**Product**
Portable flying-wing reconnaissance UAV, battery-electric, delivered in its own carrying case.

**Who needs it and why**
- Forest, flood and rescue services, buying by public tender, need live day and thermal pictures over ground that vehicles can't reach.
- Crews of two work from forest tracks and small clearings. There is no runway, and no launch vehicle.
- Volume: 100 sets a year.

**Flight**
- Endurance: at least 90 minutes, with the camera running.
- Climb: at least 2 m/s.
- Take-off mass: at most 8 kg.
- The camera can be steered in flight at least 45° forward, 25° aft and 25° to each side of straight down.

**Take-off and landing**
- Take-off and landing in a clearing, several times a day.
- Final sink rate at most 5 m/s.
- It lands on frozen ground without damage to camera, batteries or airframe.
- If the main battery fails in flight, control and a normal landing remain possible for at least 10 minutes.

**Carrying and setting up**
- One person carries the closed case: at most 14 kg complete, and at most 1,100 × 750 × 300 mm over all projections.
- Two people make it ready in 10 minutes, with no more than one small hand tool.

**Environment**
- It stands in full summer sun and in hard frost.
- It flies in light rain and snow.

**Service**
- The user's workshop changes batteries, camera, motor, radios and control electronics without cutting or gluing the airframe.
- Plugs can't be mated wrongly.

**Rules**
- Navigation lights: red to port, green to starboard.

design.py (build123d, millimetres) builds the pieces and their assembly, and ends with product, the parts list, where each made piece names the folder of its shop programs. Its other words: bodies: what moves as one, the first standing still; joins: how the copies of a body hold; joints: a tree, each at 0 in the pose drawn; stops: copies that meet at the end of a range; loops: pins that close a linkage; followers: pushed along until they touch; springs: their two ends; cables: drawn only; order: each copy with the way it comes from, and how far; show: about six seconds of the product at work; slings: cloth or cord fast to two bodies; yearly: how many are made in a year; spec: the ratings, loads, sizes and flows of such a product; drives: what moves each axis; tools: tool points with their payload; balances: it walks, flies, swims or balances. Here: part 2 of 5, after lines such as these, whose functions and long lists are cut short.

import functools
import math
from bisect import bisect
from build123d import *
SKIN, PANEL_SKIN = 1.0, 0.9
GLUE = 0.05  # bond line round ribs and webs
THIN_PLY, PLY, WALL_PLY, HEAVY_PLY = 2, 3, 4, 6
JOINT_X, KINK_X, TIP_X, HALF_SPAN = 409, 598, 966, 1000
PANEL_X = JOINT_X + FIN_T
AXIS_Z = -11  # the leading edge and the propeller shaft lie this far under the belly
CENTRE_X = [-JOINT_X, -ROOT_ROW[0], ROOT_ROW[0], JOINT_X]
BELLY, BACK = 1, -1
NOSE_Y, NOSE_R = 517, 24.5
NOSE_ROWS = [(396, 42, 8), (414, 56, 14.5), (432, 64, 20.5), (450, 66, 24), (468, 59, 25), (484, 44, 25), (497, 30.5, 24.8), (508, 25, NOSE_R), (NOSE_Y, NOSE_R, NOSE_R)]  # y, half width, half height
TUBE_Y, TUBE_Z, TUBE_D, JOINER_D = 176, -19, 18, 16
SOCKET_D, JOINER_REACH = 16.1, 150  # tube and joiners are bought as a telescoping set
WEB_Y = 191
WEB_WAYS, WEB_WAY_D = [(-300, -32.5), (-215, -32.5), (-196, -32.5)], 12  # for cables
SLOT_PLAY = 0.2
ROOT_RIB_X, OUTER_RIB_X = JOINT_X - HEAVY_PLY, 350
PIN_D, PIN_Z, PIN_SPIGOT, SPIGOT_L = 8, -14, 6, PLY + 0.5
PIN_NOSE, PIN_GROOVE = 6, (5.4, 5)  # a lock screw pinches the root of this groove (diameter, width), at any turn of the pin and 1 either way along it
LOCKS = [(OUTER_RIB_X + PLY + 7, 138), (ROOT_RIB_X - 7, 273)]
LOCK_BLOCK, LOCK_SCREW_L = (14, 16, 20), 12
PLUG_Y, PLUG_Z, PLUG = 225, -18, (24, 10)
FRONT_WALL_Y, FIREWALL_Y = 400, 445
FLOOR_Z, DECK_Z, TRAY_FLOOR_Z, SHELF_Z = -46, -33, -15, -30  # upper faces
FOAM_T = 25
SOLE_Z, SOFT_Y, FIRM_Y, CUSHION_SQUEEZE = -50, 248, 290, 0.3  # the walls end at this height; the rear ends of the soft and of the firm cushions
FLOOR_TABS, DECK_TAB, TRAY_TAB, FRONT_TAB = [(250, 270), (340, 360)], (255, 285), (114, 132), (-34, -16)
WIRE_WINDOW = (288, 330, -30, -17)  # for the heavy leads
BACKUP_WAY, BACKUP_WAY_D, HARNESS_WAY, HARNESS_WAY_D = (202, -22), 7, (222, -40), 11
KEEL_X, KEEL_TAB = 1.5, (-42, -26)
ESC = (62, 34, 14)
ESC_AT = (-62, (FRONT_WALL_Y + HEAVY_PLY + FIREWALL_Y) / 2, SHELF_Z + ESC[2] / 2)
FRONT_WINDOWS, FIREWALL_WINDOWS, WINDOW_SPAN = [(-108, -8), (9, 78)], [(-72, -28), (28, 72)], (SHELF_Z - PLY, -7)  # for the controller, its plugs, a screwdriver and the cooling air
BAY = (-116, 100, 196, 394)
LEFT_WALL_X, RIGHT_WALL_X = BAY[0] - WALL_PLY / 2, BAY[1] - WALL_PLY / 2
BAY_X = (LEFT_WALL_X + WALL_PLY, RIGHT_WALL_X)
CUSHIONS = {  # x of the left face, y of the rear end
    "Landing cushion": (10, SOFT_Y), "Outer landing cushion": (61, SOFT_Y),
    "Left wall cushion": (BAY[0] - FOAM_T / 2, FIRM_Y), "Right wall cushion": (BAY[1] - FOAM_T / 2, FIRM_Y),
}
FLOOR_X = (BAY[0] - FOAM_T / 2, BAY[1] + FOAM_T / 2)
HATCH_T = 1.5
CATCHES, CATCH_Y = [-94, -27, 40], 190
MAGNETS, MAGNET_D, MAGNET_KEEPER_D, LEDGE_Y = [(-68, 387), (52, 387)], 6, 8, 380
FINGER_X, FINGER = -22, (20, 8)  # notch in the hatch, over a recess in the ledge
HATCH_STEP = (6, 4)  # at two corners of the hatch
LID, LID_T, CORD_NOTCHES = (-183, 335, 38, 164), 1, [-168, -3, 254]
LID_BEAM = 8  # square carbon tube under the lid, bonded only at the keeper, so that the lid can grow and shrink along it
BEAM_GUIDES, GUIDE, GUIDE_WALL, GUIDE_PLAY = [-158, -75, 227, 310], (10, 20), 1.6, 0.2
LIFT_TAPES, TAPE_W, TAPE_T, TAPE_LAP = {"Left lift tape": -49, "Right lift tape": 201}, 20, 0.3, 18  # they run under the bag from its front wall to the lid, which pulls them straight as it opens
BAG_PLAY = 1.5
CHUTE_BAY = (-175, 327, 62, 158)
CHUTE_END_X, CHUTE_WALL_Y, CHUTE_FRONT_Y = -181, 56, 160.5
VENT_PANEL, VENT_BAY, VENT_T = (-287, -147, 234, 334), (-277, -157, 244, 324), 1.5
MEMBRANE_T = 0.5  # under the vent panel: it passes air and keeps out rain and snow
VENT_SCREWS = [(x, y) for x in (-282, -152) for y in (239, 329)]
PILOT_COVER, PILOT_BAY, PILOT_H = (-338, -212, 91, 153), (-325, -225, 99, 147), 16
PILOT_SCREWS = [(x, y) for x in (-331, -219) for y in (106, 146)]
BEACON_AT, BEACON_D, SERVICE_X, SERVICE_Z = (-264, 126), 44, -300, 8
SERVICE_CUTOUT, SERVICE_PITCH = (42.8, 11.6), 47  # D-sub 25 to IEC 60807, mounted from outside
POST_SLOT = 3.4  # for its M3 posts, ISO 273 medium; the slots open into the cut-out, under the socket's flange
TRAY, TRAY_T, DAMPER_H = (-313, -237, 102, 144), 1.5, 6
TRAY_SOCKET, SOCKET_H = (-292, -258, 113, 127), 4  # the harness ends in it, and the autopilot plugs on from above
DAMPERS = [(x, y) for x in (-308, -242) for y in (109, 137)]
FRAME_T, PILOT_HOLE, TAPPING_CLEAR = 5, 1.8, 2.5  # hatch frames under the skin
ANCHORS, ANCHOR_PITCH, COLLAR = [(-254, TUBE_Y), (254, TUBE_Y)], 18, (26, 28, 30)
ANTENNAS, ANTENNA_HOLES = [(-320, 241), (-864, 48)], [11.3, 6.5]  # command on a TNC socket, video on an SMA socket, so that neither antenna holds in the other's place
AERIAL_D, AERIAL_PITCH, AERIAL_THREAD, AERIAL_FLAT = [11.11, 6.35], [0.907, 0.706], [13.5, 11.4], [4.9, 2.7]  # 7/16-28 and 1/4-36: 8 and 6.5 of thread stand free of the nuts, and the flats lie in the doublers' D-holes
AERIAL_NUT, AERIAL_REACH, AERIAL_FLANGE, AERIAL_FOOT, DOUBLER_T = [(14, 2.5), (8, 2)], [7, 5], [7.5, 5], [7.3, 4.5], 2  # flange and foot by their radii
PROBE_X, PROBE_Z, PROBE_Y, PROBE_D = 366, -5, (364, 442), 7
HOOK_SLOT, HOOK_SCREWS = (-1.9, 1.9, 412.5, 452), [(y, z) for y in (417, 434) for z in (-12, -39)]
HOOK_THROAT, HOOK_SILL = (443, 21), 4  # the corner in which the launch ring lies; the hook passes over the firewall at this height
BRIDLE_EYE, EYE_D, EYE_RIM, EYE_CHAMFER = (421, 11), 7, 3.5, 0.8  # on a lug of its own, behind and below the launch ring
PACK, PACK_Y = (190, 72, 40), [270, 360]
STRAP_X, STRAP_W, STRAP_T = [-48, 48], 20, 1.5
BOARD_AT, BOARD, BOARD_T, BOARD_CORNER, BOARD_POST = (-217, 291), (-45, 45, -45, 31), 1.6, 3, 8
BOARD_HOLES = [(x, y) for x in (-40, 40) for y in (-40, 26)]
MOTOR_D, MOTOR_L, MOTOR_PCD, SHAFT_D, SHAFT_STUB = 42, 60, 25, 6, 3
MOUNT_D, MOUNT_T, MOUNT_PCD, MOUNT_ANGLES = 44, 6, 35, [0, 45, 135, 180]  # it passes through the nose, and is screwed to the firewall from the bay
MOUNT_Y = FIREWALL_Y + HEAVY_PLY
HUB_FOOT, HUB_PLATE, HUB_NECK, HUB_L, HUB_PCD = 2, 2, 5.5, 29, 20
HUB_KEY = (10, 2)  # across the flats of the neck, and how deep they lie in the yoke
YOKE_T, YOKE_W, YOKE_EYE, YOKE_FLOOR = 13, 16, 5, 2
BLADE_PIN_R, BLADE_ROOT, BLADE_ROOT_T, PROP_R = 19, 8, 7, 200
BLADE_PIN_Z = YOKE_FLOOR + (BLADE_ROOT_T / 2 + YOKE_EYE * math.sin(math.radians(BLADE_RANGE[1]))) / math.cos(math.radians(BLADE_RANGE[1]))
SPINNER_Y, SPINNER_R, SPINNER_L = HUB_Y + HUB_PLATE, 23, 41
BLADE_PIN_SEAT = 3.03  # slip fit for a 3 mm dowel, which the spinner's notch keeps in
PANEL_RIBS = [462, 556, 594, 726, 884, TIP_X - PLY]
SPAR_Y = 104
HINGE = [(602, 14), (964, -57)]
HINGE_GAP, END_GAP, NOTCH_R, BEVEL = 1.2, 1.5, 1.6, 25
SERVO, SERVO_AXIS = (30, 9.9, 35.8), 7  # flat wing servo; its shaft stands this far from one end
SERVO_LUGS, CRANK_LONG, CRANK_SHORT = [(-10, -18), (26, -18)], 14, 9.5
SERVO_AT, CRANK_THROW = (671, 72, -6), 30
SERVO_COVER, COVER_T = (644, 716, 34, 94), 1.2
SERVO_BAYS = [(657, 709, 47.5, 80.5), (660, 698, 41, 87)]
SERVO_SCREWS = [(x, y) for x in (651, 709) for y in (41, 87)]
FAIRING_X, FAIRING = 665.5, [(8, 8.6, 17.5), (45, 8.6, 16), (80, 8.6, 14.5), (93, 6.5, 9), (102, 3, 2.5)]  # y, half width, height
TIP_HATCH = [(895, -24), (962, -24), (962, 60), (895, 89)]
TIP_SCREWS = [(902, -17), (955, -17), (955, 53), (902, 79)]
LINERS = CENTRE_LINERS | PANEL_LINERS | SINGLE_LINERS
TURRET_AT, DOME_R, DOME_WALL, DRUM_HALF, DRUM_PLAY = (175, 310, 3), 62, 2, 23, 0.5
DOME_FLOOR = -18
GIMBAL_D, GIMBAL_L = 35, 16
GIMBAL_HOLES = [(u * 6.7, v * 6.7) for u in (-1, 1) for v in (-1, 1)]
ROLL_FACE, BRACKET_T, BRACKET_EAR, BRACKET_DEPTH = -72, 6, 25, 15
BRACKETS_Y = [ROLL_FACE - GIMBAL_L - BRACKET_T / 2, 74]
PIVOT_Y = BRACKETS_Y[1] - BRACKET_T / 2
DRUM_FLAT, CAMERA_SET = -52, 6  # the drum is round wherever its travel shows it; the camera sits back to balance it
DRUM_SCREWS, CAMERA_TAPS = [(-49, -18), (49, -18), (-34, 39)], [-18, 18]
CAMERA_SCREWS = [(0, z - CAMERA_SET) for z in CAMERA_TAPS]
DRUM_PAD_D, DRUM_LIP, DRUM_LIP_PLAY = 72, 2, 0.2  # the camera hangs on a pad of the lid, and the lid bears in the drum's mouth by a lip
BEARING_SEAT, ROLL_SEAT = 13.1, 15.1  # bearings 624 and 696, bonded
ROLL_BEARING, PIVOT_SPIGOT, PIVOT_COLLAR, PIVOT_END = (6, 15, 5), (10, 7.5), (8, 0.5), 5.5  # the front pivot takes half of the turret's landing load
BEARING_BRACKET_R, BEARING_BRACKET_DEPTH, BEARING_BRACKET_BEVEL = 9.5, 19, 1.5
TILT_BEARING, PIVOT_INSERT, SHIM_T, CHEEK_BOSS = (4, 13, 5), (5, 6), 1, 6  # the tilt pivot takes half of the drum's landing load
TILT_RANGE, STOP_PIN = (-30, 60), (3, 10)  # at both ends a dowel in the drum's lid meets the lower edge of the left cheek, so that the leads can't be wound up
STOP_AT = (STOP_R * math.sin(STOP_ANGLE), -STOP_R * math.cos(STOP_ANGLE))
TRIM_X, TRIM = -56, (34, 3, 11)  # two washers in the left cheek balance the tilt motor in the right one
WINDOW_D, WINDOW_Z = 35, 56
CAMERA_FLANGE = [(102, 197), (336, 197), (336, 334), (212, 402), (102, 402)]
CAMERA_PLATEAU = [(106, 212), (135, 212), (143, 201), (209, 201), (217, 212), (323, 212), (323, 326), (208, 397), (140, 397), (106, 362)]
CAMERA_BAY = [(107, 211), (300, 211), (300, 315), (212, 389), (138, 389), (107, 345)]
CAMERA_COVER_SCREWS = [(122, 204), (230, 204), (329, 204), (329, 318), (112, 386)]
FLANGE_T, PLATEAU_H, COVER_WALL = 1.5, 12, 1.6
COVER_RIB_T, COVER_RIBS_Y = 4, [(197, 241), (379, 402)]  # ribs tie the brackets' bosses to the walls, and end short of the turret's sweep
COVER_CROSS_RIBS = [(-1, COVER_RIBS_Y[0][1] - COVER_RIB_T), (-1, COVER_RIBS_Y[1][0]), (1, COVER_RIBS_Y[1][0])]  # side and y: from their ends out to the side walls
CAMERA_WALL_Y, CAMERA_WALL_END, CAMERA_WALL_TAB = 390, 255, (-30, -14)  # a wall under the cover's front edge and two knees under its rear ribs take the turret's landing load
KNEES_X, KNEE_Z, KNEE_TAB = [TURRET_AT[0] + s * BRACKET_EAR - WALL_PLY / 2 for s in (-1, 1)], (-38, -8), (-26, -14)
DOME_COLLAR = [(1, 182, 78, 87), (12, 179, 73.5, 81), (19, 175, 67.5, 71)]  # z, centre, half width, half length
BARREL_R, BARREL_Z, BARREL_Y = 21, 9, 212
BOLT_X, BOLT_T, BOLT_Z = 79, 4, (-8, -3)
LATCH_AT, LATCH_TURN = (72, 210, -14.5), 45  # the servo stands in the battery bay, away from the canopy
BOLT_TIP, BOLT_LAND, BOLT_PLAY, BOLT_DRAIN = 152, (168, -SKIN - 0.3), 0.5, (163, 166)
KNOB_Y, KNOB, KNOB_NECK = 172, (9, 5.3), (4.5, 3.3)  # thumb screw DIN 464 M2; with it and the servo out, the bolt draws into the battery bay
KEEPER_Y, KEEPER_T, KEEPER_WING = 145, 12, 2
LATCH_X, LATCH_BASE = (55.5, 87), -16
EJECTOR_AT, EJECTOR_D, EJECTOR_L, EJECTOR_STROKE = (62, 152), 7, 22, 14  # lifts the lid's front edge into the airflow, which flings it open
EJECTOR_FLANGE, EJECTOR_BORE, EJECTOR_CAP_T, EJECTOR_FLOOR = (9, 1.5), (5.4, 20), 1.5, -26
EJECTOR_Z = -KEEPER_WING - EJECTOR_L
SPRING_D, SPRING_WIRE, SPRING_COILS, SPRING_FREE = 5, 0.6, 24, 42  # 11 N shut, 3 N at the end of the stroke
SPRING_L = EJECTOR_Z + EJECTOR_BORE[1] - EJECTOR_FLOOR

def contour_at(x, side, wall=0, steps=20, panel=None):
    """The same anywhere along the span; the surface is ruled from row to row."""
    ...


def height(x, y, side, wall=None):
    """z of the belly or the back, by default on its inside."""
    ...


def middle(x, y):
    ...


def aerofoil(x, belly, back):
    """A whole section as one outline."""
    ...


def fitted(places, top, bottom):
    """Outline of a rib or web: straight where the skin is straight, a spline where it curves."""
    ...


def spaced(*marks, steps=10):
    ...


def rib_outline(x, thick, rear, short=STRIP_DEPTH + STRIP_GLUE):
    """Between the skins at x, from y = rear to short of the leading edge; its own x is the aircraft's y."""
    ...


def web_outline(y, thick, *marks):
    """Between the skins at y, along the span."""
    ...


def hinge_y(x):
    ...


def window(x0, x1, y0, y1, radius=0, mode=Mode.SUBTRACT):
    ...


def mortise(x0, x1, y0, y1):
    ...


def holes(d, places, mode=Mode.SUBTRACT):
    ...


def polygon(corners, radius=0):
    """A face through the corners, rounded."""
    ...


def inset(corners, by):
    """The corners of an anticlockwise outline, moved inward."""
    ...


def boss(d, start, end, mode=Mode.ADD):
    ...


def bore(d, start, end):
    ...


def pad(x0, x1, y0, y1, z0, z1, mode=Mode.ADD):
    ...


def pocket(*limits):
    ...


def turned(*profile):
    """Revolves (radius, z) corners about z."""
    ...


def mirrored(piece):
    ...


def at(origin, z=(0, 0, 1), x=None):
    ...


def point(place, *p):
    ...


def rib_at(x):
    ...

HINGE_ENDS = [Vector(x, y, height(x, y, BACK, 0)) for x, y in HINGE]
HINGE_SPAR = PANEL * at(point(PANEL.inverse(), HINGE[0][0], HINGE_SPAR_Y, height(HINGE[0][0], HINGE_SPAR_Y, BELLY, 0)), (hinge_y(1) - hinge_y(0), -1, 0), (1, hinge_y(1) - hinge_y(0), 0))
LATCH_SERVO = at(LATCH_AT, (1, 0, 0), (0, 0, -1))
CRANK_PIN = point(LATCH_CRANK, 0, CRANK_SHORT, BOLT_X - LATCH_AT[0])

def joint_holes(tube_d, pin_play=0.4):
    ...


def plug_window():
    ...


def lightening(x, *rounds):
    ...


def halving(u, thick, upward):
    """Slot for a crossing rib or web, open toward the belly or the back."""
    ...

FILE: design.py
def bay_wall(x):
    with BuildSketch() as wall:
        add(rib_outline(x, WALL_PLY, CHUTE_FRONT_Y + THIN_PLY))
        holes(TUBE_D + 0.1, [(TUBE_Y, TUBE_Z)])
        halving(WEB_Y, PLY, False)
        window(PACK_Y[0] - PACK[1] / 2 - SLOT_PLAY, FRONT_WALL_Y, -90, FLOOR_Z)
        for tab in FLOOR_TABS:
            window(*tab, FLOOR_Z - PLY, FLOOR_Z, mode=Mode.ADD)
        window(0, NOSE_Y, -90, SOLE_Z)
        mortise(FRONT_WALL_Y, FRONT_WALL_Y + HEAVY_PLY, *FRONT_TAB)
        window(*WIRE_WINDOW, 6)
        lightening(x, (425, 24))
    return wall.sketch


def make_left_bay_wall():
    with BuildPart() as wall:
        with BuildSketch():
            add(bay_wall(LEFT_WALL_X))
            mortise(*DECK_TAB, DECK_Z - PLY, DECK_Z)
            holes(BACKUP_WAY_D, [BACKUP_WAY])
            holes(HARNESS_WAY_D, [HARNESS_WAY])
        extrude(amount=WALL_PLY)
    return wall.part


def make_right_bay_wall():
    with BuildPart() as wall:
        with BuildSketch():
            add(bay_wall(RIGHT_WALL_X))
            holes(24, [(228, -22)])
            mortise(CAMERA_WALL_Y, CAMERA_WALL_Y + PLY, *CAMERA_WALL_TAB)
        extrude(amount=WALL_PLY)
    return wall.part


def make_spar_web():
    with BuildPart() as web:
        with BuildSketch():
            add(web_outline(WEB_Y, PLY, -ROOT_RIB_X, *CENTRE_X[1:3], ROOT_RIB_X))
            for x, thick in ((-OUTER_RIB_X - PLY, PLY), (LEFT_WALL_X, WALL_PLY), (RIGHT_WALL_X, WALL_PLY), (OUTER_RIB_X, PLY)):
                halving(x, thick, True)
            holes(WEB_WAY_D, WEB_WAYS)
            for x in KNEES_X:
                mortise(x, x + WALL_PLY, *KNEE_TAB)
            window(BOLT_X - BOLT_T / 2 - 0.5, BOLT_X + BOLT_T / 2 + 0.5, BOLT_Z[0] - 0.5, 0)
        extrude(amount=PLY)
    return web.part


def nose_holes(windows):
    mortise(KEEL_X, KEEL_X + HEAVY_PLY, *KEEL_TAB)
    window(*FLOOR_X, -90, SOLE_Z)
    for x0, x1 in windows:
        window(x0, x1, *WINDOW_SPAN, 2)


def make_front_wall():
    with BuildPart() as wall:
        with BuildSketch():
            add(web_outline(FRONT_WALL_Y, HEAVY_PLY, BAY_X[0], *CENTRE_X[1:3], BAY_X[1]))
            window(BAY_X[0] - WALL_PLY, BAY_X[1] + WALL_PLY, *FRONT_TAB, mode=Mode.ADD)
            nose_holes(FRONT_WINDOWS)
        extrude(amount=HEAVY_PLY)
    return wall.part


def make_camera_wall():
    with BuildPart() as wall:  # its inner end stands on the bay's floor
        with BuildSketch():
            add(web_outline(CAMERA_WALL_Y, PLY, RIGHT_WALL_X + WALL_PLY, CAMERA_WALL_END))
            window(RIGHT_WALL_X, CAMERA_WALL_END, -90, FLOOR_Z)
            window(RIGHT_WALL_X, CAMERA_COVER_SCREWS[-1][0] + 7, -SKIN - FRAME_T - 1, 0)  # clears a screw pad
            window(RIGHT_WALL_X, RIGHT_WALL_X + WALL_PLY, *CAMERA_WALL_TAB, mode=Mode.ADD)
        extrude(amount=PLY)
    return wall.part


def make_camera_knee():
    rear, front, (foot, nose) = WEB_Y + PLY, CAMERA_BAY[0][1], KNEE_Z
    with BuildPart() as knee:  # from the spar web to the edge of the camera's opening
        with BuildSketch():
            add(polygon([(rear, foot), (rear + PLY, foot), (front, nose), (front, -SKIN), (rear, -SKIN)]))
            window(WEB_Y, rear, *KNEE_TAB, mode=Mode.ADD)
        extrude(amount=WALL_PLY)
    return knee.part


def on_circle(d, angles):
    return [(d / 2 * math.cos(math.radians(a)), d / 2 * math.sin(math.radians(a))) for a in angles]


MOUNT_SCREWS = on_circle(MOUNT_PCD, MOUNT_ANGLES)


def make_firewall():
    (y0, *rear), (y1, *front) = NOSE_ROWS[2:4]
    with BuildPart() as wall:
        with BuildSketch():
            add(web_outline(FIREWALL_Y, HEAVY_PLY, BAY_X[0], *CENTRE_X[1:3], BAY_X[1]))
            with Locations((0, AXIS_Z)):
                Ellipse(*(a + (b - a) * (FIREWALL_Y - y0) / (y1 - y0) - SKIN - GLUE for a, b in zip(rear, front)))
            nose_holes(FIREWALL_WINDOWS)
            mortise(-KEEL_X, KEEL_X, HOOK_SILL, 20)
            holes(4.4, [(x, AXIS_Z - y) for x, y in MOUNT_SCREWS])
        extrude(amount=HEAVY_PLY)
    return wall.part


def make_controller_shelf():
    with BuildPart() as shelf:  # it lies on the sills of two windows
        with BuildSketch():
            window(ESC_AT[0] - ESC[0] / 2, ESC_AT[0] + ESC[0] / 2 + 1, FRONT_WALL_Y, FIREWALL_Y, mode=Mode.ADD)
            window(FIREWALL_WINDOWS[0][0] + 2, FIREWALL_WINDOWS[0][1] - 2, FIREWALL_Y, MOUNT_Y, mode=Mode.ADD)
        extrude(amount=PLY)
    return shelf.part


def make_keel():
    with BuildPart() as keel:
        with BuildSketch():
            window(FRONT_WALL_Y + HEAVY_PLY, FIREWALL_Y, SOLE_Z, -2, mode=Mode.ADD)
            window(FRONT_WALL_Y, MOUNT_Y, *KEEL_TAB, mode=Mode.ADD)
            holes(4.3, HOOK_SCREWS)
        extrude(amount=HEAVY_PLY)
    return keel.part


def hook_blank():
    (y, z), (throat, roof), lug = BRIDLE_EYE, HOOK_THROAT, EYE_D / 2 + EYE_RIM
    rear, front, post, foot = HOOK_SCREWS[0][0] - 6, FIREWALL_Y - 1.5, MOUNT_Y - 0.5, HOOK_SCREWS[1][1] - 6
    with BuildPart() as blank:  # the hook opens rearward, so that the launch ring drops off
        with BuildSketch():
            add(polygon([(rear, foot), (front, foot), (front, HOOK_SILL), (post, HOOK_SILL), (post, roof), (post - 4.5, roof + 4.5), (throat - 11, roof + 4.5), (throat - 11, roof + 0.5), (throat, roof),
                         (throat, z + 1), (y, z - 4), (y - lug, z), (y - lug, -3), (rear, -6)], 1.6))
            holes(2 * lug, [BRIDLE_EYE], Mode.ADD)
            holes(EYE_D, [BRIDLE_EYE])
            holes(4.3, HOOK_SCREWS)
            holes(16, [tuple(sum(v) / len(v) for v in zip(*HOOK_SCREWS))])
        extrude(amount=2 * KEEL_X)
    return blank.part


def make_hook():
    with BuildPart() as hook:
        add(hook_blank())
        chamfer([e for e in hook.edges().filter_by(GeomType.CIRCLE) if abs(e.radius - EYE_D / 2) < 0.01], EYE_CHAMFER)
    return hook.part


def make_bay_floor():
    rear, front = PACK_Y
    with BuildPart() as floor:
        with BuildSketch():
            window(*FLOOR_X, rear - PACK[1] / 2, FRONT_WALL_Y, mode=Mode.ADD)
            for x in (LEFT_WALL_X, RIGHT_WALL_X):
                for tab in FLOOR_TABS:
                    mortise(x, x + WALL_PLY, *tab)
            for x in STRAP_X:
                for y in (rear + PACK[1] / 2, front - PACK[1] / 2 - 4, front + PACK[1] / 2):
                    window(x - STRAP_W / 2 - 1, x + STRAP_W / 2 + 1, y, y + 4)
        extrude(amount=PLY)
    return floor.part


def cushion_at(name):
    return rib_at(CUSHIONS[name][0])


def make_cushion(name):
    x, rear = CUSHIONS[name]
    back = lambda y: max(height(u, y, BACK) for u in (x, x + FOAM_T)) - CUSHION_SQUEEZE
    with BuildPart() as cushion:  # between the packs' floor and the back; foaming adhesive takes up the back's slope across it
        extrude(fitted(spaced(rear, FRONT_WALL_Y), lambda y: FLOOR_Z - PLY, back), amount=FOAM_T)
    return cushion.part


def make_hatch_ledge():
    with BuildPart() as ledge:
        with BuildSketch():
            window(*BAY_X, LEDGE_Y, FRONT_WALL_Y, mode=Mode.ADD)
            holes(MAGNET_D + 0.1, MAGNETS)
            window(FINGER_X - FINGER[0] / 2 - 2, FINGER_X + FINGER[0] / 2 + 2, LEDGE_Y - 4, BAY[3], 3)
        extrude(amount=PLY)
    return ledge.part


def make_deck():
    with BuildPart() as deck:
        with BuildSketch():
            window(-OUTER_RIB_X, LEFT_WALL_X, 240, 324, mode=Mode.ADD)
            window(-OUTER_RIB_X - PLY, BAY_X[0], *DECK_TAB, mode=Mode.ADD)
            holes(3.4, [(BOARD_AT[0] + x, BOARD_AT[1] + y) for x, y in BOARD_HOLES])
            window(-247, -187, 258, 310, 8)
        extrude(amount=PLY)
    return deck.part


def make_tray_floor():
    with BuildPart() as floor:
        with BuildSketch():
            window(-OUTER_RIB_X, CHUTE_END_X, 110, 143, mode=Mode.ADD)
            window(*TRAY[:2], 105, 143, mode=Mode.ADD)
            window(-OUTER_RIB_X - PLY, CHUTE_END_X + PLY, *TRAY_TAB, mode=Mode.ADD)
            window(-295, -255, 111, 133, 6)
        extrude(amount=PLY)
    return floor.part


def make_chute_end_wall():
    faces = (CHUTE_END_X, CHUTE_END_X + PLY)
    with BuildPart() as wall:
        with BuildSketch():
            add(fitted(spaced(CHUTE_WALL_Y, WEB_Y), lambda y: -SKIN, lambda y: max(height(x, y, BACK) for x in faces) + GLUE))
            holes(TUBE_D + 0.1, [(TUBE_Y, TUBE_Z)])
            mortise(*TRAY_TAB, TRAY_FLOOR_Z - PLY, TRAY_FLOOR_Z)
        extrude(amount=PLY)
    return wall.part


def make_chute_rear_wall():
    with BuildPart() as wall:
        extrude(web_outline(CHUTE_WALL_Y, PLY, CHUTE_END_X + PLY, *CENTRE_X[1:3], OUTER_RIB_X), amount=PLY)
    return wall.part


def make_chute_front_wall():
    with BuildPart() as wall:  # it parts the canopy from the spar, the latch and the wiring
        with BuildSketch():
            add(web_outline(CHUTE_FRONT_Y, THIN_PLY, CHUTE_END_X + PLY, *CENTRE_X[1:3], OUTER_RIB_X))
            mortise(*LATCH_X, LATCH_BASE, 0)
        extrude(amount=THIN_PLY)
    return wall.part


def make_panel_root_rib():
    with BuildPart() as rib:
        with BuildSketch():
            add(rib_outline(PANEL_X, HEAVY_PLY, 42, 3))
            joint_holes(JOINER_D, 0.1)
            plug_window()
            lightening(PANEL_X, (303, 16))
        extrude(amount=HEAVY_PLY)
    return rib.part


RIB_HOLES = [[(82, 9), (PLUG_Y, 24)], [(76, 12), (138, 20), (222, 20)], [(72, 12), (138, 22), (216, 20)], [(44, 10), (76, 14), (140, 18), (168, 14)], [(6, 8), (36, 12), (72, 14)], [(16, 10), (48, 10)]]


def make_panel_rib(k):
    x = PANEL_RIBS[k]
    rear = contour_at(x, BACK)[-1][0] + 40 if x < HINGE[0][0] else hinge_y(x) + HINGE_GAP + PLY + 0.5
    with BuildPart() as rib:
        with BuildSketch():
            add(rib_outline(x, PLY, rear))
            if x < PANEL_X + JOINER_REACH:
                holes(JOINER_D + 0.1, [(TUBE_Y, TUBE_Z)])
                halving(WEB_Y, PLY, True)
            if k == 0:
                holes(PIN_SPIGOT + 0.1, [(y, PIN_Z) for _, y in LOCKS])
            if x < PANEL_RIBS[4]:
                window(SPAR_Y - SLOT_PLAY / 2, SPAR_Y + PLY + SLOT_PLAY / 2, round(middle(x, SPAR_Y)), 10)
            lightening(x, *RIB_HOLES[k])
        extrude(amount=PLY)
    return rib.part


def make_panel_spar():
    with BuildPart() as spar:
        with BuildSketch():
            add(web_outline(SPAR_Y, PLY, PANEL_X + HEAVY_PLY, KINK_X, PANEL_RIBS[4]))
            for x in PANEL_RIBS[:4]:  # slotted on the side that flight compresses
                window(x - SLOT_PLAY / 2, x + PLY + SLOT_PLAY / 2, -90, round(middle(x, SPAR_Y)))
            holes(12, [(x, round(middle(x, SPAR_Y))) for x in (690, 790, 840)])
        extrude(amount=PLY)
    return spar.part


def make_joiner_web():
    with BuildPart() as web:
        with BuildSketch():
            add(web_outline(WEB_Y, PLY, PANEL_X + HEAVY_PLY, PANEL_RIBS[2]))
            for x in PANEL_RIBS[:2]:
                halving(x, PLY, False)
        extrude(amount=PLY)
    return web.part


def make_hinge_spar():
    def bottom(u):
        corners = [point(HINGE_SPAR, u, -4, w) for w in (0, PLY)]
        return max(point(HINGE_SPAR.inverse(), c.X, c.Y, height(c.X, c.Y, BACK)).Y for c in corners) + GLUE

    with BuildPart() as spar:
        extrude(fitted(spaced(0, (HINGE_ENDS[1] - HINGE_ENDS[0]).length), lambda u: -PANEL_SKIN, bottom), amount=PLY)
    return spar.part


def make_spar_tube():
    return turned((SOCKET_D / 2, -JOINT_X), (TUBE_D / 2, -JOINT_X), (TUBE_D / 2, JOINT_X), (SOCKET_D / 2, JOINT_X))


def make_joiner():
    length = PANEL_RIBS[2] - JOINT_X + JOINER_REACH  # it butts on the elevon rib
    return turned((6, 0), (JOINER_D / 2 - 0.8, 0), (JOINER_D / 2, 0.8), (JOINER_D / 2, length), (6, length))


def pin_shoulder(k):
    """From the nose of a wing pin to the shoulder that butts on the pin rib."""
    return PANEL_RIBS[0] - LOCKS[k][0] + PIN_NOSE


def make_wing_pin(k):
    r, spigot, root, half, shoulder = PIN_D / 2, PIN_SPIGOT / 2, PIN_GROOVE[0] / 2, PIN_GROOVE[1] / 2, pin_shoulder(k)
    groove = [(r, PIN_NOSE - half), (root, PIN_NOSE - half), (root, PIN_NOSE + half), (r, PIN_NOSE + half)]
    return turned((0, 0), (r - 1, 0), (r, 1), *groove, (r, shoulder), (spigot, shoulder), (spigot, shoulder + PLY), (spigot - 0.5, shoulder + SPIGOT_L), (0, shoulder + SPIGOT_L))


def make_lock_block():
    long, wide, high = LOCK_BLOCK
    with BuildPart() as block:
        pad(-long / 2, long / 2, -wide / 2, wide / 2, -high, 0)
        bore(PIN_D + 0.2, (-long, 0, PIN_Z + SKIN), (long, 0, PIN_Z + SKIN))
        bore(3, (0, 0, 0), (0, 0, PIN_Z + SKIN))
    return block.part


def make_spar_collar():
    long, wide, high = COLLAR
    with BuildPart() as collar:
        pad(-long / 2, long / 2, WEB_Y - TUBE_Y - wide, WEB_Y - TUBE_Y, -high, 0)
        bore(TUBE_D + 0.1, (-long, 0, TUBE_Z + SKIN), (long, 0, TUBE_Z + SKIN))
        for s in (-1, 1):
            bore(3, (s * ANCHOR_PITCH / 2, 0, 0), (s * ANCHOR_PITCH / 2, 0, TUBE_Z + SKIN))
    return collar.part


def hatch_frame(outline, openings, screws):
    with BuildPart() as frame:
        with BuildSketch():
            add(outline)
            for opening in openings:
                window(*opening, 3.2)
            holes(PILOT_HOLE, screws)
        extrude(amount=FRAME_T)
    return frame.part


def corners_of(x0, x1, y0, y1, grow=0):
    return [(x0 - grow, y0 - grow), (x1 + grow, y0 - grow), (x1 + grow, y1 + grow), (x0 - grow, y1 + grow)]


def make_vent_frame():
    return hatch_frame(polygon(corners_of(*VENT_PANEL), 4), [VENT_BAY], VENT_SCREWS)


def make_servo_frame():
    return hatch_frame(polygon(corners_of(*SERVO_COVER), 4), SERVO_BAYS, SERVO_SCREWS)


def make_screw_pad():
    return turned((PILOT_HOLE / 2, 0), (6, 0), (6, FRAME_T), (PILOT_HOLE / 2, FRAME_T))


def make_antenna_doubler(k):
    with BuildPart() as doubler:  # its D-hole keeps the socket from turning
        with BuildSketch():
            Circle(15)
            with BuildSketch(mode=Mode.SUBTRACT):
                Circle(ANTENNA_HOLES[k] / 2)
                window(AERIAL_FLAT[k] + 0.1, 8, -8, 8)
        extrude(amount=DOUBLER_T)
    return doubler.part


# ---------------------------------------------------------------- hatches and covers
def either_way(x, y):
    """A place on the hatch, and where it lies when the hatch is turned end for end."""
    return [(x, y), (BAY[0] + BAY[1] - x, BAY[2] + BAY[3] - y)]


HATCH_KEEPERS = [place for magnet in MAGNETS for place in either_way(*magnet)]


def make_bay_hatch():
    with BuildPart() as hatch:  # it fits and holds either way round
        with BuildSketch():
            add(polygon(corners_of(*BAY, -0.5), 3.5))
            holes(MAGNET_KEEPER_D + 0.1, HATCH_KEEPERS)
            with Locations(*either_way(FINGER_X, BAY[3])):
                RectangleRounded(FINGER[0], 2 * FINGER[1], 4, mode=Mode.SUBTRACT)
            with Locations((BAY[0], BAY[2]), (BAY[1], BAY[2])):
                RectangleRounded(2 * HATCH_STEP[0], 2 * HATCH_STEP[1], 1, mode=Mode.SUBTRACT)
        extrude(amount=HATCH_T)
    return hatch.part


def make_catch():
    with BuildPart() as catch:  # the hatch's rear edge slides under its lip
        extrude(polygon([(-13, 9), (-9, -3), (9, -3), (13, 9)], 2), amount=2.4)
        pocket(-14, 14, BAY[2] - CATCH_Y, 10, 0, HATCH_T - SKIN + 0.3)
    return catch.part


def make_lid():
    with BuildPart() as lid:
        with BuildSketch():
            add(polygon(corners_of(*LID), 3))
            for x in CORD_NOTCHES:
                window(x - 2.5, x + 2.5, LID[3] - 16, LID[3] + 5, 2)
        extrude(amount=LID_T)
    return lid.part


def make_lid_tape():
    line = [(LID[2] - 12, 0), (LID[2] - 1.5, 0), (LID[2] - 0.4, LID_T), (LID[2] + 10, LID_T)]
    with BuildPart() as tape:
        with BuildSketch(Plane.YZ.offset(LID[0] + 4)):
            add(polygon(line + [(y - 0.1, z + 0.25) for y, z in line[::-1]]))
        extrude(amount=LID[1] - LID[0] - 8)
    return tape.part


def make_vent_panel():
    x0, x1, y0, y1 = VENT_BAY
    with BuildPart() as panel:
        with BuildSketch():
            add(polygon(corners_of(*VENT_PANEL), 3))
            holes(TAPPING_CLEAR, VENT_SCREWS + [(x0 + 4 + 8 * i, y0 + 4 + 18 * k) for i in range(15) for k in range(5)])
            with Locations(((x0 + x1) / 2, (y0 + y1) / 2)), GridLocations(60, 18, 2, 4):
                SlotOverall(56, 3.4, mode=Mode.SUBTRACT)
        extrude(amount=VENT_T)
    return panel.part


def make_vent_membrane():
    with BuildPart() as membrane:
        extrude(polygon(corners_of(*VENT_BAY, -0.5), 3.5), amount=MEMBRANE_T)
    return membrane.part


def make_tip_hatch():
    with BuildPart() as hatch:
        with BuildSketch():
            add(polygon(TIP_HATCH, 4))
            holes(TAPPING_CLEAR, TIP_SCREWS)
        extrude(amount=1)
    return hatch.part


def make_pilot_cover():
    with BuildPart() as cover:
        extrude(polygon(corners_of(*PILOT_COVER), 4), amount=PILOT_H)
        chamfer(cover.edges().group_by(Axis.Z)[-1], 1)
        extrude(polygon(corners_of(*PILOT_COVER, -COVER_WALL), 2.4), amount=PILOT_H - COVER_WALL, mode=Mode.SUBTRACT)
        for x, y in PILOT_SCREWS:
            boss(8, (x, y, 0), (x, y, PILOT_H - 1))
            bore(4.8, (x, y, 1.5), (x, y, PILOT_H))
            bore(TAPPING_CLEAR, (x, y, 0), (x, y, 2))
        bore(8, (*BEACON_AT, 0), (*BEACON_AT, PILOT_H))
        with BuildSketch(Plane.XZ.offset(-PILOT_COVER[2])), Locations((SERVICE_X, SERVICE_Z)):
            Rectangle(*SERVICE_CUTOUT)
            SlotCenterToCenter(SERVICE_PITCH, POST_SLOT)
        extrude(amount=-COVER_WALL, mode=Mode.SUBTRACT)
    return cover.part


def make_tray():
    with BuildPart() as tray:
        with BuildSketch():
            add(polygon(corners_of(*TRAY), 4))
            holes(3.1, DAMPERS)
            add(polygon(corners_of(*TRAY_SOCKET, SLOT_PLAY / 2), 2), mode=Mode.SUBTRACT)
        extrude(amount=TRAY_T)
    return tray.part


def fairing_section(y, wide, high, floor):
    """An arch across the pushrod."""
    r = min(wide, high - 0.5) * 0.8
    face = Face(Wire.make_polygon([(FAIRING_X + x, y, z) for x, z in ((-wide, floor), (wide, floor), (wide, high), (-wide, high))]))
    return face.fillet_2d(r, face.vertices().group_by(Axis.Z)[-1]).outer_wire()


@functools.cache
def make_right_servo_cover():
    with BuildPart() as cover:
        extrude(polygon(corners_of(*SERVO_COVER), 4), amount=COVER_T)
        add(Solid.make_loft([fairing_section(*row, 0) for row in FAIRING], True))
        add(Solid.make_loft([fairing_section(y - (k == 0), wide - COVER_T, high - COVER_T, -1) for k, (y, wide, high) in enumerate(FAIRING[:-1])], True), mode=Mode.SUBTRACT)
        for x, y in SERVO_SCREWS:
            bore(TAPPING_CLEAR, (x, y, 0), (x, y, COVER_T))
        for u, w in SERVO_LUGS:  # the servo hangs on two posts
            x, y, z = SERVO_AT[0] - w, SERVO_AT[1] - u, SERVO_AT[2] + 1
            boss(5.6, (x, y, z), (x, y, 0))
            bore(PILOT_HOLE, (x, y, z), (x, y, 0.2))
    return cover.part


def make_left_servo_cover():
    return mirrored(make_right_servo_cover())


def make_probe_sleeve():
    with BuildPart() as sleeve:
        add(turned((0, 334), (6.4, 334), (7.6, 346), (7.6, 360), (4.7, 388), (0, 388)).moved(at((PROBE_X, 0, PROBE_Z), (0, 1, 0), (0, 0, -1))))
        add(Solid.make_loft([aerofoil(x, contour_at(x, BELLY, -GLUE), contour_at(x, BACK, -GLUE)) for x in (PROBE_X - 12, PROBE_X + 12)], True), mode=Mode.SUBTRACT)
        bore(PROBE_D + 0.1, (PROBE_X, PROBE_Y[0], PROBE_Z), (PROBE_X, 390, PROBE_Z))
        bore(4.2, (PROBE_X, 340, PROBE_Z), (PROBE_X, 390, PROBE_Z))
    return sleeve.part


def make_saddle():
    with BuildPart() as saddle:  # the parachute's bridle is looped through it
        pad(-13, 13, -3.5, 3.5, 0, 1.2)
        fillet(saddle.edges().filter_by(Axis.Z), 3.4)
        boss(9.4, (0, -2, 1.2), (0, 2, 1.2))
        bore(6, (0, -4, 1.2), (0, 4, 1.2))
        pocket(-6, 6, -4, 4, -6, 0)
        for s in (-1, 1):
            bore(3.2, (s * ANCHOR_PITCH / 2, 0, 0), (s * ANCHOR_PITCH / 2, 0, 2))
    return saddle.part


# ---------------------------------------------------------------- camera
def plateau(wall):
    levels = [(-1 if wall else FLANGE_T / 2, 0), (PLATEAU_H - 4 - wall / 2, 1.2), (PLATEAU_H - 1.2 - wall, 2.8), (PLATEAU_H - wall, 5.5)]
    return Solid.make_loft([polygon(inset(CAMERA_PLATEAU, wall + by), 4).outer_wire().moved(Pos(0, 0, z)) for z, by in levels], True)


def dome_collar(wall):
    levels = [(z if not wall else -1 if k == 0 else z - wall, x, wide - wall, long - wall) for k, (z, x, wide, long) in enumerate(DOME_COLLAR)]
    return Solid.make_loft([Wire([Edge.make_ellipse(long, wide, Plane((x, TURRET_AT[1], z), x_dir=(0, -1, 0)))]) for z, x, wide, long in levels])

def barrel(wall):
    with BuildPart() as part:
        boss(2 * (BARREL_R - wall), (TURRET_AT[0], BARREL_Y + wall, BARREL_Z), (TURRET_AT[0], TURRET_AT[1] - 40, BARREL_Z))
        fillet(part.edges().filter_by(GeomType.CIRCLE).sort_by(Axis.Y)[0], 6 - wall)
        split(bisect_by=Plane.XY.offset(-2 if wall else 0.5))
    return part.part


BRACKET_SCREWS = [(TURRET_AT[0] + s * BRACKET_EAR, TURRET_AT[1] + y) for y in BRACKETS_Y for s in (-1, 1)]


def make_camera_cover():
    with BuildPart() as cover:
        extrude(polygon(CAMERA_FLANGE, 4), amount=FLANGE_T)
        add([plateau(0), dome_collar(0), barrel(0)])
        with BuildPart(mode=Mode.SUBTRACT):
            add([hollow(COVER_WALL) for hollow in (plateau, dome_collar, barrel)])
            for x, y in BRACKET_SCREWS:  # bosses and ribs stand up into the skin
                bore(7, (x, y, 0), (x, y, 30))
                pocket(x - COVER_RIB_T / 2, x + COVER_RIB_T / 2, *COVER_RIBS_Y[y > TURRET_AT[1]], 0, 30)
            for s, y in COVER_CROSS_RIBS:
                pocket(*sorted(TURRET_AT[0] + s * out for out in (BRACKET_EAR, 80)), y, y + COVER_RIB_T, 0, 30)
        with Locations(TURRET_AT):
            Sphere(DOME_R + 1, mode=Mode.SUBTRACT)
        for x, y in BRACKET_SCREWS:
            bore(PILOT_HOLE, (x, y, 0), (x, y, 8.5))
        for x, y in CAMERA_COVER_SCREWS:
            bore(TAPPING_CLEAR, (x, y, 0), (x, y, FLANGE_T))
    return cover.part


def bracket(radius, depth):
    """Hangs under two bosses of the cover."""
    top = -TURRET_AT[2]
    with BuildPart() as part:
        with BuildSketch():
            half = [(14, -depth), (BRACKET_EAR - 3, top - BRACKET_T), (BRACKET_EAR + 4, top - BRACKET_T), (BRACKET_EAR + 4, top)]
            add(polygon(half + [(-x, y) for x, y in half[::-1]]))
            Circle(radius)
        extrude(amount=BRACKET_T)
        for s in (-1, 1):
            bore(TAPPING_CLEAR, (s * BRACKET_EAR, top - BRACKET_T, BRACKET_T / 2), (s * BRACKET_EAR, top, BRACKET_T / 2))
    return part.part


def make_motor_bracket():
    with BuildPart() as part:
        add(bracket(14, BRACKET_DEPTH))
        bore(7, (0, 0, 0), (0, 0, BRACKET_T))
        for x, y in GIMBAL_HOLES:
            bore(2.8, (x, y, 0), (x, y, BRACKET_T))
            bore(5, (x, y, 3), (x, y, BRACKET_T))
    return part.part


def make_bearing_bracket():
    with BuildPart() as part:
        add(bracket(BEARING_BRACKET_R, BEARING_BRACKET_DEPTH))
        split(bisect_by=Plane((0, BEARING_BRACKET_R, BEARING_BRACKET_BEVEL), z_dir=(0, -1, 1)))  # the bevel clears the cover's collar
        bore(ROLL_BEARING[1] - 2, (0, 0, 0), (0, 0, BRACKET_T))
        bore(ROLL_SEAT, (0, 0, BRACKET_T - ROLL_BEARING[2]), (0, 0, BRACKET_T))  # bearing 696
    return part.part


def make_pivot_pin():
    """z = 0 is the shoulder for the bearing's inner ring."""
    (spigot, deep), (collar, high) = PIVOT_SPIGOT, PIVOT_COLLAR
    r, spigot, end = ROLL_BEARING[0] / 2, spigot / 2, PIVOT_END
    return turned((0, -high - deep), (spigot - 0.4, -high - deep), (spigot, 0.4 - high - deep), (spigot, -high), (collar / 2, -high), (collar / 2, 0), (r, 0), (r, end - 0.4), (r - 0.4, end), (0, end))


def make_dome():
    slot, wall = DRUM_HALF + DRUM_PLAY, DRUM_HALF + GIMBAL_L
    with BuildPart() as dome:
        Sphere(DOME_R, rotation=(0, 90, 0))
        with BuildPart(mode=Mode.SUBTRACT):
            Sphere(DOME_R - DOME_WALL, rotation=(0, 90, 0))
            pocket(-slot - 2, slot + 2, -70, 70, -70, 70)
            pocket(wall, wall + 3, -70, 70, -70, 70)
            pocket(-70, TRIM_X, -70, 70, -70, 70)
        pocket(-slot, slot, -70, 70, -70, 70)
        with BuildPart():  # two bridges join the cheeks under the cover
            boss(139, (0, 0, DOME_FLOOR), (0, 0, -3))
            bore(117, (0, 0, DOME_FLOOR), (0, 0, -3))
            pad(-30, 30, -80, 80, -30, 0, Mode.INTERSECT)
            boss(28, (0, ROLL_FACE, 0), (0, -64, 0))
            boss(PIVOT_SPIGOT[0] + 9, (0, DOME_R, 0), (0, PIVOT_Y - PIVOT_COLLAR[1], 0))
            with BuildPart(mode=Mode.SUBTRACT):
                boss(2 * DOME_R + 1.6, (0, 0, -30), (0, 0, 30))
                pad(-slot, slot, -70, 70, -30, 30, Mode.INTERSECT)
        pocket(-80, 80, -80, 80, -80, DOME_FLOOR)
        bore(GIMBAL_D + 2, (slot - 1, 0, 0), (wall, 0, 0))
        pocket(slot - 1, wall, -GIMBAL_D / 2 - 1, GIMBAL_D / 2 + 1, DOME_FLOOR, 0)
        boss(TILT_BEARING[1] + 6, (-slot, 0, 0), (-slot - CHEEK_BOSS, 0, 0))
        bore(BEARING_SEAT, (-slot, 0, 0), (-slot - CHEEK_BOSS, 0, 0))  # bearing 624
        bore(TILT_BEARING[1] + 0.5, (TRIM_X, 0, 0), (-70, 0, 0))  # the bearing and its screw go in here
        bore(PIVOT_SPIGOT[0] + 0.1, (0, 60, 0), (0, PIVOT_Y, 0))
        bore(7, (wall, 0, 0), (wall + 3, 0, 0))
        for u, v in GIMBAL_HOLES:
            bore(2.8, (wall, u, v), (wall + 3, u, v))
            bore(5.4, (wall + 3, u, v), (70, u, v))
            bore(2.8, (u, ROLL_FACE, v), (u, -60, v))
            bore(5, (u, ROLL_FACE + 3, v), (u, -60, v))
    return dome.part


def drum_blank(x0, x1, wall=0):
    with BuildPart() as blank:
        Sphere(DOME_R - wall, rotation=(0, 90, 0))
        pad(x0, x1, -70, 70, DRUM_FLAT + wall, 70, Mode.INTERSECT)
    return blank.part


def make_drum():
    side = DRUM_HALF - 3
    with BuildPart() as drum:
        add(drum_blank(-side, DRUM_HALF))
        add(drum_blank(-side - 1, side, DOME_WALL), mode=Mode.SUBTRACT)
        boss(WINDOW_D + 3, (0, 0, WINDOW_Z - 2), (0, 0, WINDOW_Z + 2.5))
        bore(WINDOW_D + 0.2, (0, 0, WINDOW_Z), (0, 0, 70))
        bore(WINDOW_D - 4, (0, 0, 50), (0, 0, 70))
        bore(7, (side, 0, 0), (DRUM_HALF, 0, 0))
        for y, z in GIMBAL_HOLES:
            bore(2.8, (side, y, z), (DRUM_HALF, y, z))
        for y, z in DRUM_SCREWS:
            boss(8, (-side, y, z), (side, y, z))
            bore(4, (-side, y, z), (-side + 7, y, z))
    return drum.part


def make_drum_lid():
    side = DRUM_HALF - 3
    mouth = math.sqrt((DOME_R - DOME_WALL) ** 2 - side**2)
    with BuildPart() as lid:
        add(drum_blank(-DRUM_HALF, -side))
        boss(DRUM_PAD_D, (-side, 0, 0), (-side + 3, 0, 0))
        with BuildSketch(Plane.YZ.offset(-side)):
            for inward, mode in ((DRUM_LIP_PLAY, Mode.ADD), (DRUM_LIP_PLAY + DRUM_LIP, Mode.SUBTRACT)):
                with BuildSketch(mode=mode):
                    Circle(mouth - inward)
                    split(bisect_by=Plane((0, DRUM_FLAT + DOME_WALL + inward, 0), z_dir=(0, 1, 0)))
            holes(16, [*DRUM_SCREWS, (0, WINDOW_Z)])  # the lip clears the posts and the seat of the window
        extrude(amount=DRUM_LIP)
        bore(PIVOT_INSERT[0], (-DRUM_HALF, 0, 0), (0, 0, 0))  # insert for the pivot screw
        bore(STOP_PIN[0] + 0.1, (-DRUM_HALF, *STOP_AT), (0, *STOP_AT))
        with Locations(*(at((-DRUM_HALF, y, z), (-1, 0, 0)) for y, z in DRUM_SCREWS + CAMERA_SCREWS)):
            CounterSinkHole(1.7, 3.4, 8, 90)
    return lid.part


# ---------------------------------------------------------------- parachute latch
def bolt_blank():
    (low, high), (rear, land), pin = BOLT_Z, BOLT_LAND, CRANK_PIN.Y
    with BuildPart() as blank:
        with BuildSketch():
            Polygon((BOLT_TIP, low + 1), (BOLT_TIP + 1, low), (pin, low), (pin, high), (BOLT_TIP + 1, high), (BOLT_TIP, high - 1), align=None)
            window(rear, BAY[2] - 1, high, land, mode=Mode.ADD)  # this land runs under the belly, and closes the knob's slot
            window(pin - 4.5, pin + 4.5, low - 2.5, high, mode=Mode.ADD)
            window(pin - 1.15, pin + 1.15, CRANK_PIN.Z - 1.6, 0)
        extrude(amount=BOLT_T)
    return blank.part


def make_bolt():
    with BuildPart() as bolt:
        add(bolt_blank())
        bore(2, (KNOB_Y, BOLT_LAND[1], BOLT_T / 2), (KNOB_Y, BOLT_Z[0], BOLT_T / 2))
    return bolt.part


def make_knob():
    (d, high), (neck, neck_high) = KNOB, KNOB_NECK
    return turned((0, -5), (0.8, -5), (1, -4.8), (1, 0), (neck / 2, 0), (neck / 2, neck_high), (d / 2, neck_high), (d / 2, high - 0.3), (d / 2 - 0.3, high), (0, high))


def make_latch_body():
    (left, right), (x, y), play, bottom = LATCH_X, EJECTOR_AT, 0.25, EJECTOR_FLOOR - EJECTOR_CAP_T
    way_left, way_right, way_floor = BOLT_X - BOLT_T / 2 - BOLT_PLAY, BOLT_X + BOLT_T / 2 + BOLT_PLAY, BOLT_Z[0] - BOLT_PLAY
    with BuildPart() as body:  # the bolt's guide and the ejector's barrel; the canopy meets only smooth faces
        pad(2 * BOLT_X - right, right, CHUTE_FRONT_Y, WEB_Y, LATCH_BASE, -SKIN)
        pad(left, right, CHUTE_BAY[3] + 0.5, CHUTE_FRONT_Y + THIN_PLY, LATCH_BASE, -SKIN)
        pad(left, 2 * x - left, y, CHUTE_FRONT_Y, bottom, -KEEPER_WING - 1)
        boss(2 * (x - left), (x, y, bottom), (x, y, -KEEPER_WING - 1))
        bore(TUBE_D + 0.1, (left, TUBE_Y, TUBE_Z), (right, TUBE_Y, TUBE_Z))
        pocket(way_left, way_right, CHUTE_BAY[3], WEB_Y, way_floor, BOLT_Z[1] + play)
        pocket(way_left, way_right, BOLT_LAND[0] - 1, WEB_Y, way_floor, 0)
        pocket(way_left, way_right, *BOLT_DRAIN, LATCH_BASE, way_floor)  # water runs out here
        bore(EJECTOR_D + 2 * play, (x, y, bottom), (x, y, 0))
        bore(EJECTOR_FLANGE[0] + 2 * play, (x, y, bottom), (x, y, EJECTOR_Z + EJECTOR_FLANGE[1] + EJECTOR_STROKE))
    return body.part


def make_servo_bracket():
    rear, seat = WEB_Y + PLY, LATCH_AT[1] - SERVO[1] / 2
    lugs = [point(LATCH_SERVO, u, -1, w) for u, w in SERVO_LUGS]
    with BuildPart() as stand:
        with BuildSketch(Plane.YZ.offset(lugs[0].X - 7)):
            add(polygon([(rear, lugs[1].Z - 0.5), (seat, lugs[1].Z - 3.5), (seat, lugs[0].Z + 3), (rear, lugs[0].Z + 3)]))
        extrude(amount=14)
        for lug in lugs:
            boss(5.6, (lug.X, seat, lug.Z), lug)
            bore(PILOT_HOLE, (lug.X, seat - 2, lug.Z), lug)
    return stand.part


def make_ejector():
    r, (flange, high), (hollow, deep) = EJECTOR_D / 2, EJECTOR_FLANGE, EJECTOR_BORE
    return turned((hollow / 2, 0), (flange / 2, 0), (flange / 2, high), (r, high), (r, EJECTOR_L - 1), (r - 1, EJECTOR_L), (0, EJECTOR_L), (0, deep), (hollow / 2, deep))


def make_ejector_cap():
    return make_disc(EJECTOR_FLANGE[0] + 0.4, EJECTOR_CAP_T, 2)  # the hole drains the barrel


def make_ejector_spring():
    return make_disc(SPRING_D, SPRING_L, SPRING_D - 2 * SPRING_WIRE)


def make_keeper():
    with BuildPart() as keeper:  # it reaches round the lid's beam; the ejector presses on its wing
        pad(-7, 7, -LID_BEAM - 4, KEEPER_T, BOLT_Z[0] - 3.5, 0)
        pad(LATCH_X[0] - BOLT_X, 0, 0, KEEPER_T, -KEEPER_WING, 0)
        pocket(-8, 8, -LID_BEAM - 0.2, 0, -LID_BEAM - 0.2, 0)
        pocket(-BOLT_T / 2 - 1, BOLT_T / 2 + 1, 4, KEEPER_T, BOLT_Z[0] - 0.2, BOLT_Z[1] + 0.6)
    return keeper.part


def make_lid_beam():
    with BuildPart() as beam:
        pad(CHUTE_BAY[0] + 5, CHUTE_BAY[1] - 5, KEEPER_Y - LID_BEAM, KEEPER_Y, -LID_BEAM, 0)
        pocket(*CHUTE_BAY[:2], KEEPER_Y - LID_BEAM + 0.5, KEEPER_Y - 0.5, 0.5 - LID_BEAM, -0.5)
    return beam.part


def make_beam_guide():
    (long, wide), half = GUIDE, LID_BEAM / 2 + GUIDE_PLAY
    with BuildPart() as guide:  # its feet are bonded to the lid; the beam slides through it
        with BuildSketch(Plane.YZ.offset(-long / 2)):
            Polygon((-wide / 2, 0), (-wide / 2, -GUIDE_WALL), (-half - GUIDE_WALL, -2 * half - GUIDE_WALL), (half + GUIDE_WALL, -2 * half - GUIDE_WALL), (wide / 2, -GUIDE_WALL), (wide / 2, 0), align=None)
            window(-half, half, -LID_BEAM - GUIDE_PLAY, 0)
        extrude(amount=long)
    return guide.part


def bag_floor(x, y):
    """Top of the liners in the parachute's bay."""
    return height(x, y, BACK) + LINERS["Inner rear liner"][1]


def make_lift_tape(name):
    x, t, wall, rear, lap = LIFT_TAPES[name], TAPE_T, CHUTE_FRONT_Y, CHUTE_BAY[2] + 0.5, KEEPER_Y - LID_BEAM - 2 - TAPE_LAP
    under = [(y, bag_floor(x, y) + 2 * t) for y in spaced(wall - 4 * t, rear - 2.5, steps=4)[0]]
    outside = [(wall, -3 - TAPE_LAP), (wall, -3), (wall - 4 * t, -3), *under, (rear - 2.5, -SKIN - 2 * t), (rear, -SKIN - 2 * t), (rear, -2 * t), (lap - 2, -2 * t), (lap, -t), (lap + TAPE_LAP, -t)]
    with BuildPart() as tape:  # both laps are pulled along their length
        with BuildSketch(Plane.YZ.offset(x - TAPE_W / 2)):
            beside = inset([(wall, -40), *outside, (lap + 2 * TAPE_LAP, -t)], t)[1:-1]
            add(polygon(outside + beside[::-1]))
        extrude(amount=TAPE_W)
    return tape.part


def make_parachute():
    x0, x1, y0, y1 = CHUTE_BAY
    rear, front = y0 + BAG_PLAY, y1 - BAG_PLAY
    with BuildPart() as pack:  # 0.7 litre; the beam with its guides, the keeper and the ejector's barrel dent its front edge
        for x in (x0 + 2, *CENTRE_X[1:3], x1 - 2):
            with BuildSketch(Plane.YZ.offset(x)):
                add(polygon([(rear, -2 * TAPE_T), *((y, bag_floor(x, y)) for y in spaced(rear, front, steps=6)[0]), (front, -2 * TAPE_T)]))
        loft(ruled=True)
        pocket(LATCH_X[0] - 1, BOLT_X - 9, KEEPER_Y - 1, y1, -50, 0)
        pocket(BOLT_X - 9, BOLT_X + 9, KEEPER_Y - LID_BEAM - 5, y1, BOLT_Z[0] - 5, 0)
        pocket(x0, x1, KEEPER_Y - LID_BEAM - 1, KEEPER_Y + 1, -LID_BEAM - 1, 0)
        for x in BEAM_GUIDES:
            pocket(x - GUIDE[0] / 2 - 1, x + GUIDE[0] / 2 + 1, KEEPER_Y - (LID_BEAM + GUIDE[1]) / 2 - 1, y1, -LID_BEAM - 3, 0)
    return pack.part


# ---------------------------------------------------------------- propeller
MOTOR_SCREWS, HUB_SCREWS = on_circle(MOTOR_PCD, [22.5 + 90 * k for k in range(4)]), on_circle(HUB_PCD, [45 + 90 * k for k in range(4)])
MOUNT_BORE, LEAD_ANGLE = 10, 225


def mount_blank():
    with BuildPart() as blank:  # z = 0 lies on the firewall; the motor's leads trail through the notch
        with BuildSketch():
            Circle(MOUNT_D / 2)
            holes(MOUNT_BORE, [(0, 0)])
            holes(12, on_circle(MOUNT_D + 4, [LEAD_ANGLE]))
        extrude(amount=MOUNT_T)
    return blank.part


def make_motor_mount():
    with BuildPart() as mount:
        add(mount_blank())
        for x, y in MOUNT_SCREWS:
            bore(4, (x, y, 0), (x, y, MOUNT_T))
        with Locations(*(at((x, y, 0), (0, 0, -1)) for x, y in MOTOR_SCREWS)):
            CounterSinkHole(1.7, 3.4, MOUNT_T, 90)
    return mount.part


HUB_FOOT_D, HUB_NECK_D, HUB_STUD, HUB_TAP, HUB_DRILL, HUB_PILOT = 28, 14, 8, 10, 14, 4
HUB_SEAT, HUB_FLAT_Z, YOKE_SLOT = HUB_NECK + HUB_KEY[1], HUB_NECK - 0.5, HUB_KEY[0] + 0.1


def make_hub():
    with BuildPart() as hub:  # bolted to the rotor's bell and centred on the shaft's end; M8 stud
        add(turned((0, -HUB_FOOT), (HUB_FOOT_D / 2, -HUB_FOOT), (HUB_FOOT_D / 2, 0), (SPINNER_R, 0), (SPINNER_R, HUB_PLATE), (HUB_NECK_D / 2, HUB_PLATE), (HUB_NECK_D / 2, HUB_SEAT), (HUB_STUD / 2, HUB_SEAT),
                   (HUB_STUD / 2, HUB_L - 0.7), (HUB_STUD / 2 - 0.7, HUB_L), (0, HUB_L)))
        for x in (HUB_KEY[0] / 2, -HUB_KEY[0] / 2 - HUB_NECK_D):  # the flats clock the yoke to the motor's position sensor
            pocket(x, x + HUB_NECK_D, -HUB_NECK_D, HUB_NECK_D, HUB_FLAT_Z, HUB_SEAT)
        bore(SHAFT_D + 0.02, (0, 0, -HUB_FOOT), (0, 0, HUB_PILOT - HUB_FOOT))
        bore(3, (0, 0, HUB_L - HUB_TAP), (0, 0, HUB_L))
        bore(2.5, (0, 0, HUB_L - HUB_DRILL), (0, 0, HUB_L))
        for x, y in HUB_SCREWS:
            bore(3.2, (x, y, -HUB_FOOT), (x, y, HUB_PLATE))
    return hub.part


FORK_R, FORK_W = BLADE_PIN_R - 5.8, BLADE_ROOT + 0.2


def forks():
    with BuildSketch(Plane.XY.offset(YOKE_FLOOR)) as slots:
        with Locations((FORK_R + 10, 0), (-FORK_R - 10, 0)):
            RectangleRounded(20, FORK_W, 1.6)
    return slots.sketch


def yoke_outline():
    with BuildSketch() as outline:
        RectangleRounded(2 * (BLADE_PIN_R + YOKE_EYE), YOKE_W, 1)
        Circle(HUB_STUD / 2 + 0.05, mode=Mode.SUBTRACT)
    return outline.sketch


def make_yoke():
    with BuildPart() as yoke:
        extrude(yoke_outline(), amount=YOKE_T)
        extrude(forks(), amount=YOKE_T, mode=Mode.SUBTRACT)
        pocket(-YOKE_SLOT / 2, YOKE_SLOT / 2, -YOKE_W, YOKE_W, 0, HUB_KEY[1])
        for s in (-1, 1):
            bore(BLADE_PIN_SEAT, (s * BLADE_PIN_R, -YOKE_W, BLADE_PIN_Z), (s * BLADE_PIN_R, YOKE_W, BLADE_PIN_Z))
    return yoke.part


SPINNER_BULGE, SPINNER_TIP_R, SPINNER_SEAT = (18.6, 22), 7.5, 6
SPINNER_INSIDE = [(SPINNER_R - 2, 0), (17.6, 18), (11, 29), (0, 29)]
